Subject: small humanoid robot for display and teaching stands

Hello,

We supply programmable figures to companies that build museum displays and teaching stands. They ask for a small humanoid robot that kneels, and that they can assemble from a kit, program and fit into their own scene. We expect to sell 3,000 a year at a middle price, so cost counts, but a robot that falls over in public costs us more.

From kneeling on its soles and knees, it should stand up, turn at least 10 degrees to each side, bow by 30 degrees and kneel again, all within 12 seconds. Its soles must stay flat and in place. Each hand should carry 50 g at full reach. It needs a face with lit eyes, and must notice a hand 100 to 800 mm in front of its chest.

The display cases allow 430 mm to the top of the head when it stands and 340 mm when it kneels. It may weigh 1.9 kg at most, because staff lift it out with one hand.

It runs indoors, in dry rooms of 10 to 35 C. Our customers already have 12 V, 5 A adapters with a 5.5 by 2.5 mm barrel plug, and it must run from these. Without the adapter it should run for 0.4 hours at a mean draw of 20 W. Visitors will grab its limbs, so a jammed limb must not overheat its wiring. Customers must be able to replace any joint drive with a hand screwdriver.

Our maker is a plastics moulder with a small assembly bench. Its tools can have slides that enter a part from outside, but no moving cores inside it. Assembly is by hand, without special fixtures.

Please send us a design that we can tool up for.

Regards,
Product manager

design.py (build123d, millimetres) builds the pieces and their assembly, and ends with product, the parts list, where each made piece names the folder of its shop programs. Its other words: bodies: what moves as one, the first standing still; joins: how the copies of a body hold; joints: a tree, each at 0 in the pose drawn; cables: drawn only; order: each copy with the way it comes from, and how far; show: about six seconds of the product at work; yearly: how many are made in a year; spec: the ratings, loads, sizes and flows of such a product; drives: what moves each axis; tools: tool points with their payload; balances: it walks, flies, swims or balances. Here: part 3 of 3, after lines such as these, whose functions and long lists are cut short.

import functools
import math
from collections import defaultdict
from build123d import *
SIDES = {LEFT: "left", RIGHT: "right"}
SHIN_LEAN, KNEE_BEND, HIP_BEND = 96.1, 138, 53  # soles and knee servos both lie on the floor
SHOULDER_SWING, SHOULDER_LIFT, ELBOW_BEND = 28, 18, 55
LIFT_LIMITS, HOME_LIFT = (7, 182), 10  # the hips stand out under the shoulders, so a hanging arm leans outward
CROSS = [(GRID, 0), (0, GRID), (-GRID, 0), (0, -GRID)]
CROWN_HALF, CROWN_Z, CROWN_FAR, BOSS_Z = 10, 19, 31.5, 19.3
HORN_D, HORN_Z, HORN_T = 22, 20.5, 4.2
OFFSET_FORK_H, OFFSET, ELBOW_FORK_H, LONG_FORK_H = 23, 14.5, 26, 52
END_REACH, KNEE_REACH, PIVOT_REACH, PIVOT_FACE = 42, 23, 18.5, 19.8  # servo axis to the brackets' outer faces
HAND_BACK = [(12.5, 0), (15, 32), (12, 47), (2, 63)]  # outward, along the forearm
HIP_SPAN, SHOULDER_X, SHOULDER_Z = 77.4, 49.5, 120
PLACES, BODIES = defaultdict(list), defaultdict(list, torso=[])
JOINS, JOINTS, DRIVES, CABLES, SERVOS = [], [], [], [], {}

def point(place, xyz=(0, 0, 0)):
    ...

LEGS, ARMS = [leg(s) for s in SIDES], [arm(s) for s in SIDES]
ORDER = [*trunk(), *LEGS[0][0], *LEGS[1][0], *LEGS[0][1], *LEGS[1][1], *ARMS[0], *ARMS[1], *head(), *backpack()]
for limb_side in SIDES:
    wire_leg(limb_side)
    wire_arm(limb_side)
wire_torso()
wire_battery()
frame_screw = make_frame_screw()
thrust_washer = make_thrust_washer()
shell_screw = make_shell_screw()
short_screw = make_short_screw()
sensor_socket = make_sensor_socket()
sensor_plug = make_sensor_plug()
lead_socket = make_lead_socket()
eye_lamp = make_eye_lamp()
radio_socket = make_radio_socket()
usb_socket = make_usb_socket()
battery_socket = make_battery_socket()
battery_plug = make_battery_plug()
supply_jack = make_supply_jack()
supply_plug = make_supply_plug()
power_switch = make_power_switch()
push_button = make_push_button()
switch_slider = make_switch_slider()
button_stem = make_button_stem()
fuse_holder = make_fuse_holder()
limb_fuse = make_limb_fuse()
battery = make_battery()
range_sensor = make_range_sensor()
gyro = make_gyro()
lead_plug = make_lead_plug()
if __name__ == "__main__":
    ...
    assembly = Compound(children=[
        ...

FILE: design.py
        *[place * thrust_washer for place in PLACES["Thrust washer"]],  # Thrust washer
        *[place * shell_screw for place in PLACES["Shell screw"]],  # Shell screw
        *[place * frame_screw for place in PLACES["Head screw"]],  # Head screw
        *[place * short_screw for place in PLACES["Short screw"]],  # Short screw
        *[place * sensor_socket for place in PLACES["Sensor socket"]],  # Sensor socket
        *[place * sensor_plug for place in PLACES["Sensor plug"]],  # Sensor plug
        *[place * lead_socket for place in PLACES["Lead socket"]],  # Lead socket
        *[place * sensor_socket for place in PLACES["Eye socket"]],  # Eye socket
        *[place * eye_lamp for place in PLACES["Eye lamp"]],  # Eye lamp
        *[place * radio_socket for place in PLACES["Radio socket"]],  # Radio socket
        *[place * usb_socket for place in PLACES["USB socket"]],  # USB socket
        *[place * battery_socket for place in PLACES["Battery socket"]],  # Battery socket
        *[place * battery_plug for place in PLACES["Battery plug"]],  # Battery plug
        *[place * supply_jack for place in PLACES["Supply jack"]],  # Supply jack
        *[place * supply_plug for place in PLACES["Supply plug"]],  # Supply plug
        *[place * power_switch for place in PLACES["Power switch"]],  # Power switch
        *[place * push_button for place in PLACES["Push button"]],  # Push button
        *[place * switch_slider for place in PLACES["Switch slider"]],  # Switch slider
        *[place * button_stem for place in PLACES["Button stem"]],  # Button stem
        *[place * fuse_holder for place in PLACES["Fuse holder"]],  # Fuse holder
        *[place * limb_fuse for place in PLACES["Limb fuse"]],  # Limb fuse
        *[place * battery for place in PLACES["Battery"]],  # Battery
        *[place * range_sensor for place in PLACES["Range sensor"]],  # Range sensor
        *[place * gyro for place in PLACES["Gyro"]],  # Gyro
        *[place * lead_plug for place in PLACES["Lead plug"]],  # Lead plug
    ])


def made(name, material, finish):
    return {name: {"folder": name.lower().replace(" ", "_"), "material": material, "finish": finish}}


def legs(shin, knee, hip, sides=SIDES, roll=0, yaw=0):
    """Joint values for angles given from the upright stance; the ankle undoes the hip's roll."""
    angles = {"ankle pitch": shin - SHIN_LEAN, "knee": knee - KNEE_BEND, "hip pitch": hip - HIP_BEND, "hip roll": roll, "ankle roll": -roll, "hip yaw": yaw}
    return {f"{SIDES[s]} {axis}": round(angle, 2) for s in sides for axis, angle in angles.items()}


def arms(swing, lift, elbow):
    angles = {"shoulder pitch": swing - SHOULDER_SWING, "shoulder roll": lift - SHOULDER_LIFT, "elbow": elbow - ELBOW_BEND}
    return {f"{side} {axis}": angle for side in SIDES.values() for axis, angle in angles.items()}


def standing(sway=0, twist=0):
    """The upright torso, shifted and turned to its left, over soles that stay flat and in place."""
    length, move = LONG_FORK_H + KNEE_REACH, {}
    for s in SIDES:
        ahead = STAND_AHEAD - s * HIP_SPAN / 2 * math.sin(math.radians(twist))
        inward = HIP_SPAN / 2 * (1 - math.cos(math.radians(twist))) - s * sway
        lean = math.degrees(math.atan2(ahead, math.hypot(inward, STAND_HEIGHT)))
        fold = math.degrees(math.atan2(OFFSET, length) + math.acos(math.hypot(ahead, inward, STAND_HEIGHT) / 2 / math.hypot(OFFSET, length)))
        move |= legs(fold + lean, 2 * fold, fold - lean, [s], math.degrees(math.atan2(inward, STAND_HEIGHT)), -s * twist)
    return move


STAND_HEIGHT, STAND_AHEAD = 146, 6  # of the hips over the ankles
KNEEL, SIT_BACK, BOW = legs(SHIN_LEAN, KNEE_BEND, HIP_BEND), legs(SHIN_LEAN, KNEE_BEND - 2, 46), legs(21, 56, 70)
HOME = standing() | arms(0, HOME_LIFT, 0)
GREY = "#c9ccd0 plastic"
SERVO = "Dynamixel AX-12A bus servo, 12 V, 1.5 A, 1.5 N m, gearbox 254:1, with potentiometer encoder and driver"
SWITCH, KEY = "C&K OS102011MA1Q angled slide switch, 12 V 0.1 A", "tactile switch 6 x 6 x 17, through-hole, 1.6 N"
PH_HEADER = "JST S3B-PH-K header connector, 3 terminals, 2.0 mm pitch, 2 A"
product = {
    "name": "Small kneeling humanoid robot with 18 servos",
    "yearly": 3000,
    "pieces": {
        **made("Offset fork", "PC", GREY),
        **made("Elbow fork", "PC", GREY),
        **made("Long fork", "PC", GREY),
        **made("Wide yoke", "PC", GREY),
        **made("End bracket", "PC", GREY),
        **made("Knee bracket", "PC", GREY),
        **made("Pivot bracket", "PC", GREY),
        **made("Pairing plate", "PC", GREY),
        **made("Hand", "PC", GREY),
        **made("Hand strap", "silicone rubber", "black rubber"),
        **made("Foot", "PC", GREY),
        **made("Torso frame", "PC", GREY),
        **made("Pivot bush", "acetal (POM)", "#dfe0e0 plastic"),
        **made("Thrust washer", "PA6", "#dfe0e0 plastic"),
        **made("Cable clip", "PA6", "black plastic"),
        **made("Shoulder deck", "ABS", "#b4b6bd paint"),
        **made("Chest shell", "ABS", "#b4b6bd paint"),
        **made("Head face", "ABS", "#bfc0c5 plastic"),
        **made("Head back", "ABS", "#bfc0c5 plastic"),
        **made("Eye lens", "PC", "#7df3f0 plastic"),
        **made("Eye board", "FR4", "green"),
        **made("Controller case", "ABS", "#a9aeb4 plastic"),
        **made("Controller lid", "ABS", "#a9aeb4 plastic"),
        **made("Controller board", "FR4", "green"),
        **made("Battery holder", "PC", GREY),
        **made("Battery door", "PC", GREY),
        **made("Battery pad", "foam", "black foam"),  # open-cell, self-adhesive
        # The threads of case and horn are steel nuts shut in the plastic
        "Servo case": {"bought": SERVO, "material": "PA6-GF30", "finish": "black plastic", "grams": 51.6,
                       "threads": [{"male": False, "d": 3, "pitch": 0.5, "from": [0, 0, -BOSS_Z], "to": [0, 0, 7 - BOSS_Z]}]},
        "Servo horn": {"bought": SERVO, "material": "PA6-GF30", "finish": "black plastic", "grams": 3,
                       "threads": [{"male": False, "d": 2, "pitch": 0.4, "from": [x, y, HORN_Z], "to": [x, y, HORN_Z - HORN_T]} for x, y in CROSS]},
        # The machine screws are ordered with a nylon locking patch, since liquid thread lock cracks PC; listed as plain
        "Frame screw": {"bought": "ISO7045 M2x6"},
        "Frame nut": {"bought": "ISO4032 M2"},
        "Pivot screw": {"bought": "ISO7045 M3x10"},
        "Roll screw": {"bought": "ISO7045 M3x12"},
        "Pivot nut": {"bought": "ISO4032 M3"},
        "Shell screw": {"bought": "TAPPING 2.2x9.5"},
        "Head screw": {"bought": "ISO7045 M2x6", "finish": "blackened steel"},
        "Short screw": {"bought": "TAPPING 2.2x6.5"},
        "Lead plug": {"bought": "Molex 5264 connector with 3 crimp terminals, 2.5 mm pitch, 3 A", "material": "PA6", "finish": "#e8e4d8 plastic", "grams": 0.3},
        "Lead socket": {"bought": "Molex 5268 header connector, 3 terminals, 2.5 mm pitch, 3 A", "material": "PA6", "finish": "#e8e4d8 plastic", "grams": 0.4},
        "Sensor plug": {"bought": "JST PHR-3 connector with 3 crimp terminals, 2.0 mm pitch, 2 A", "material": "PA6", "finish": "white plastic", "grams": 0.2},
        "Sensor socket": {"bought": PH_HEADER, "material": "PA6", "finish": "white plastic", "grams": 0.2},
        "Eye socket": {"bought": f"{PH_HEADER}, for the eye board", "material": "PA6", "finish": "white plastic", "grams": 0.2},
        "Eye lamp": {"bought": "white LED, PLCC-2, 3.5 x 2.8 mm, with a 330 ohm chip resistor", "material": "PA6", "finish": "white plastic", "grams": 0.03},
        "Radio socket": {"bought": "JST S4B-PH-K header connector, 4 terminals, 2.0 mm pitch, 2 A", "material": "PA6", "finish": "white plastic", "grams": 0.3},
        "USB socket": {"bought": "USB Mini-B receptacle connector, Lumberg 2486 01", "material": "brass C260", "finish": "nickel", "grams": 0.8},
        "Battery socket": {"bought": "Amass XT30PW-M side-entry header, 2 poles, 15 A", "material": "PA6", "finish": "yellow plastic", "grams": 1.2},
        "Battery plug": {"bought": "Amass XT30U-F plug, 2 poles, 15 A", "material": "PA6", "finish": "yellow plastic", "grams": 1},
        "Supply jack": {"bought": "DC barrel jack 5.5 x 2.5 for a board, 5 A", "material": "PBT-GF30", "finish": "black plastic", "grams": 1.6},
        "Supply plug": {"bought": "angled DC barrel plug 5.5 x 2.5, 12 V 5 A", "material": "PVC", "finish": "black plastic", "grams": 6},
        "Power switch": {"bought": SWITCH, "material": "PA6", "finish": "black plastic", "grams": 0.5},
        "Push button": {"bought": KEY, "material": "PA6", "finish": "black plastic", "grams": 0.25},
        "Switch slider": {"bought": SWITCH, "material": "PA6", "finish": "black plastic", "grams": 0.05},
        "Button stem": {"bought": KEY, "material": "PA6", "finish": "black plastic", "grams": 0.17},
        "Fuse holder": {"bought": "Keystone 3568 holder for a MINI blade fuse, for a board", "material": "PA6", "finish": "black plastic", "grams": 1.2},
        "Limb fuse": {"bought": "MINI blade fuse 2 A 32 V, ISO 8820-3, Littelfuse 0297002", "material": "PA6", "finish": "#8f9296 plastic", "grams": 0.5},
        # Three pouch cells in shrink film, charged outside the robot. The pack's own protection board reads the thermistor, so two wires leave it.
        "Battery": {"bought": "lithium polymer battery pack 11.1 V 1.0 Ah with protection board and thermistor", "material": "ABS", "finish": "black plastic", "grams": 83},
        "Range sensor": {"bought": "Sharp GP2Y0A21 infrared distance sensor, 5 V, 100 to 800 mm", "material": "ABS", "finish": "black plastic", "grams": 4.4},
        "Gyro": {"bought": "GS-12 two-axis gyro module, 5 V, 300 deg/s", "material": "FR4", "finish": "green plastic", "grams": 2.8},
    },
    "bodies": dict(BODIES),
    # A plug's "press" is the grip of its housing and contact springs; none has a latch, and a hand pulls it out
    "joins": JOINS,
    # The ranges are limits in the controller; the servos have no stops. The keys spring back and the slider clicks inside their bought switches.
    "joints": JOINTS,
    # Peak is the stall torque and speed the no-load speed, both at 12 V; rated is a fifth of stall. The robot sags without power.
    "drives": DRIVES,
    "tools": [{"on": f"Hand-{k + 1}", "at": point(place, (0, *HAND_BACK[-1])), "payload_kg": 0.05} for k, place in enumerate(PLACES["Hand"])],
    "balances": True,
    # 12 V rail: from the adapter (12 V, 5 A) through the jack, a 5 A fuse and a diode, or from the pack (11.1 V, 1 Ah) through its XT30 plug, a 10 A fuse and two
    #   transistors back to back, which block both ways while a plug holds the jack's break contact open. Neither source feeds the other, and the pack's current does not pass
    #   the jack. The slide switch works a third transistor, which cuts all drives; there is no other stop button, and no brake or fan. Input ADC0 reads the rail, and the buzzer warns of a low pack.
    #   Each leg socket feeds hip yaw, hip roll, hip pitch, knee, ankle pitch and ankle roll in turn, each arm socket shoulder pitch, shoulder roll and elbow,
    #   through leads with ground, 12 V and data. Each servo holds its own driver and potentiometer, and takes about 1 A for 1 N m.
    #   A leg takes about 1 A while rising, 1.8 A with all six servos at their rating and 2.4 A when it stands alone. Its plugs bear 3 A for good and more for a moment;
    #   each limb has a 2 A blade fuse, which holds 2.1 A at 50 C and is sure to open from 2.7 A: on two stalled servos (3 A), and within seconds on a jammed leg's 9 A
    #   or a chafed lead. The spare bus socket has a resettable fuse that holds 1.5 A and trips at 3 A.
    # 5 V rail: from a 0.5 A regulator behind a diode and a capacitor of its own, about 0.15 A, for processor, buffers, USB bridge, microphone (input ADC4), lamps,
    #   buzzer and the radio receiver's socket, and through leads with signal, ground and 5 V for the range sensor (ADC3), the gyro (pitch ADC1, roll ADC2) and the eyes (output PA5).
    #   Each eye's lamp takes 6 mA through a 330 ohm chip resistor beside it. Such flat parts aren't drawn on either board.
    "cables": CABLES,
    "order": ORDER,
    "show": [
        {"light": True, "seconds": 0.2},
        {"move": arms(35, 50, 40), "seconds": 0.4},
        {"move": SIT_BACK | arms(-10, 60, 30), "seconds": 0.4},
        {"move": standing() | arms(10, 80, 10), "seconds": 1.9},
        {"move": HOME, "seconds": 0.6},
        {"move": standing() | arms(45, 40, 15), "seconds": 0.4},
        {"move": standing(12, 15) | arms(80, 65, 45), "seconds": 0.6},
        {"move": standing() | arms(150, 55, 75), "seconds": 0.6},
        {"move": standing(-12, -15) | arms(100, 35, 70), "seconds": 0.6},
        {"move": standing() | arms(55, 15, 65), "seconds": 0.6},
        {"move": BOW | arms(10, 35, 30), "seconds": 0.8},
        {"move": SIT_BACK | arms(-10, 60, 30), "seconds": 1.8},
        {"move": KNEEL | arms(35, 50, 40), "seconds": 0.4},
        {"move": arms(SHOULDER_SWING, SHOULDER_LIFT, ELBOW_BEND), "seconds": 0.4},
    ],
    "spec": {"grams": 1700, "volts": 12, "watts": 20, "run_hours": 0.4},
}
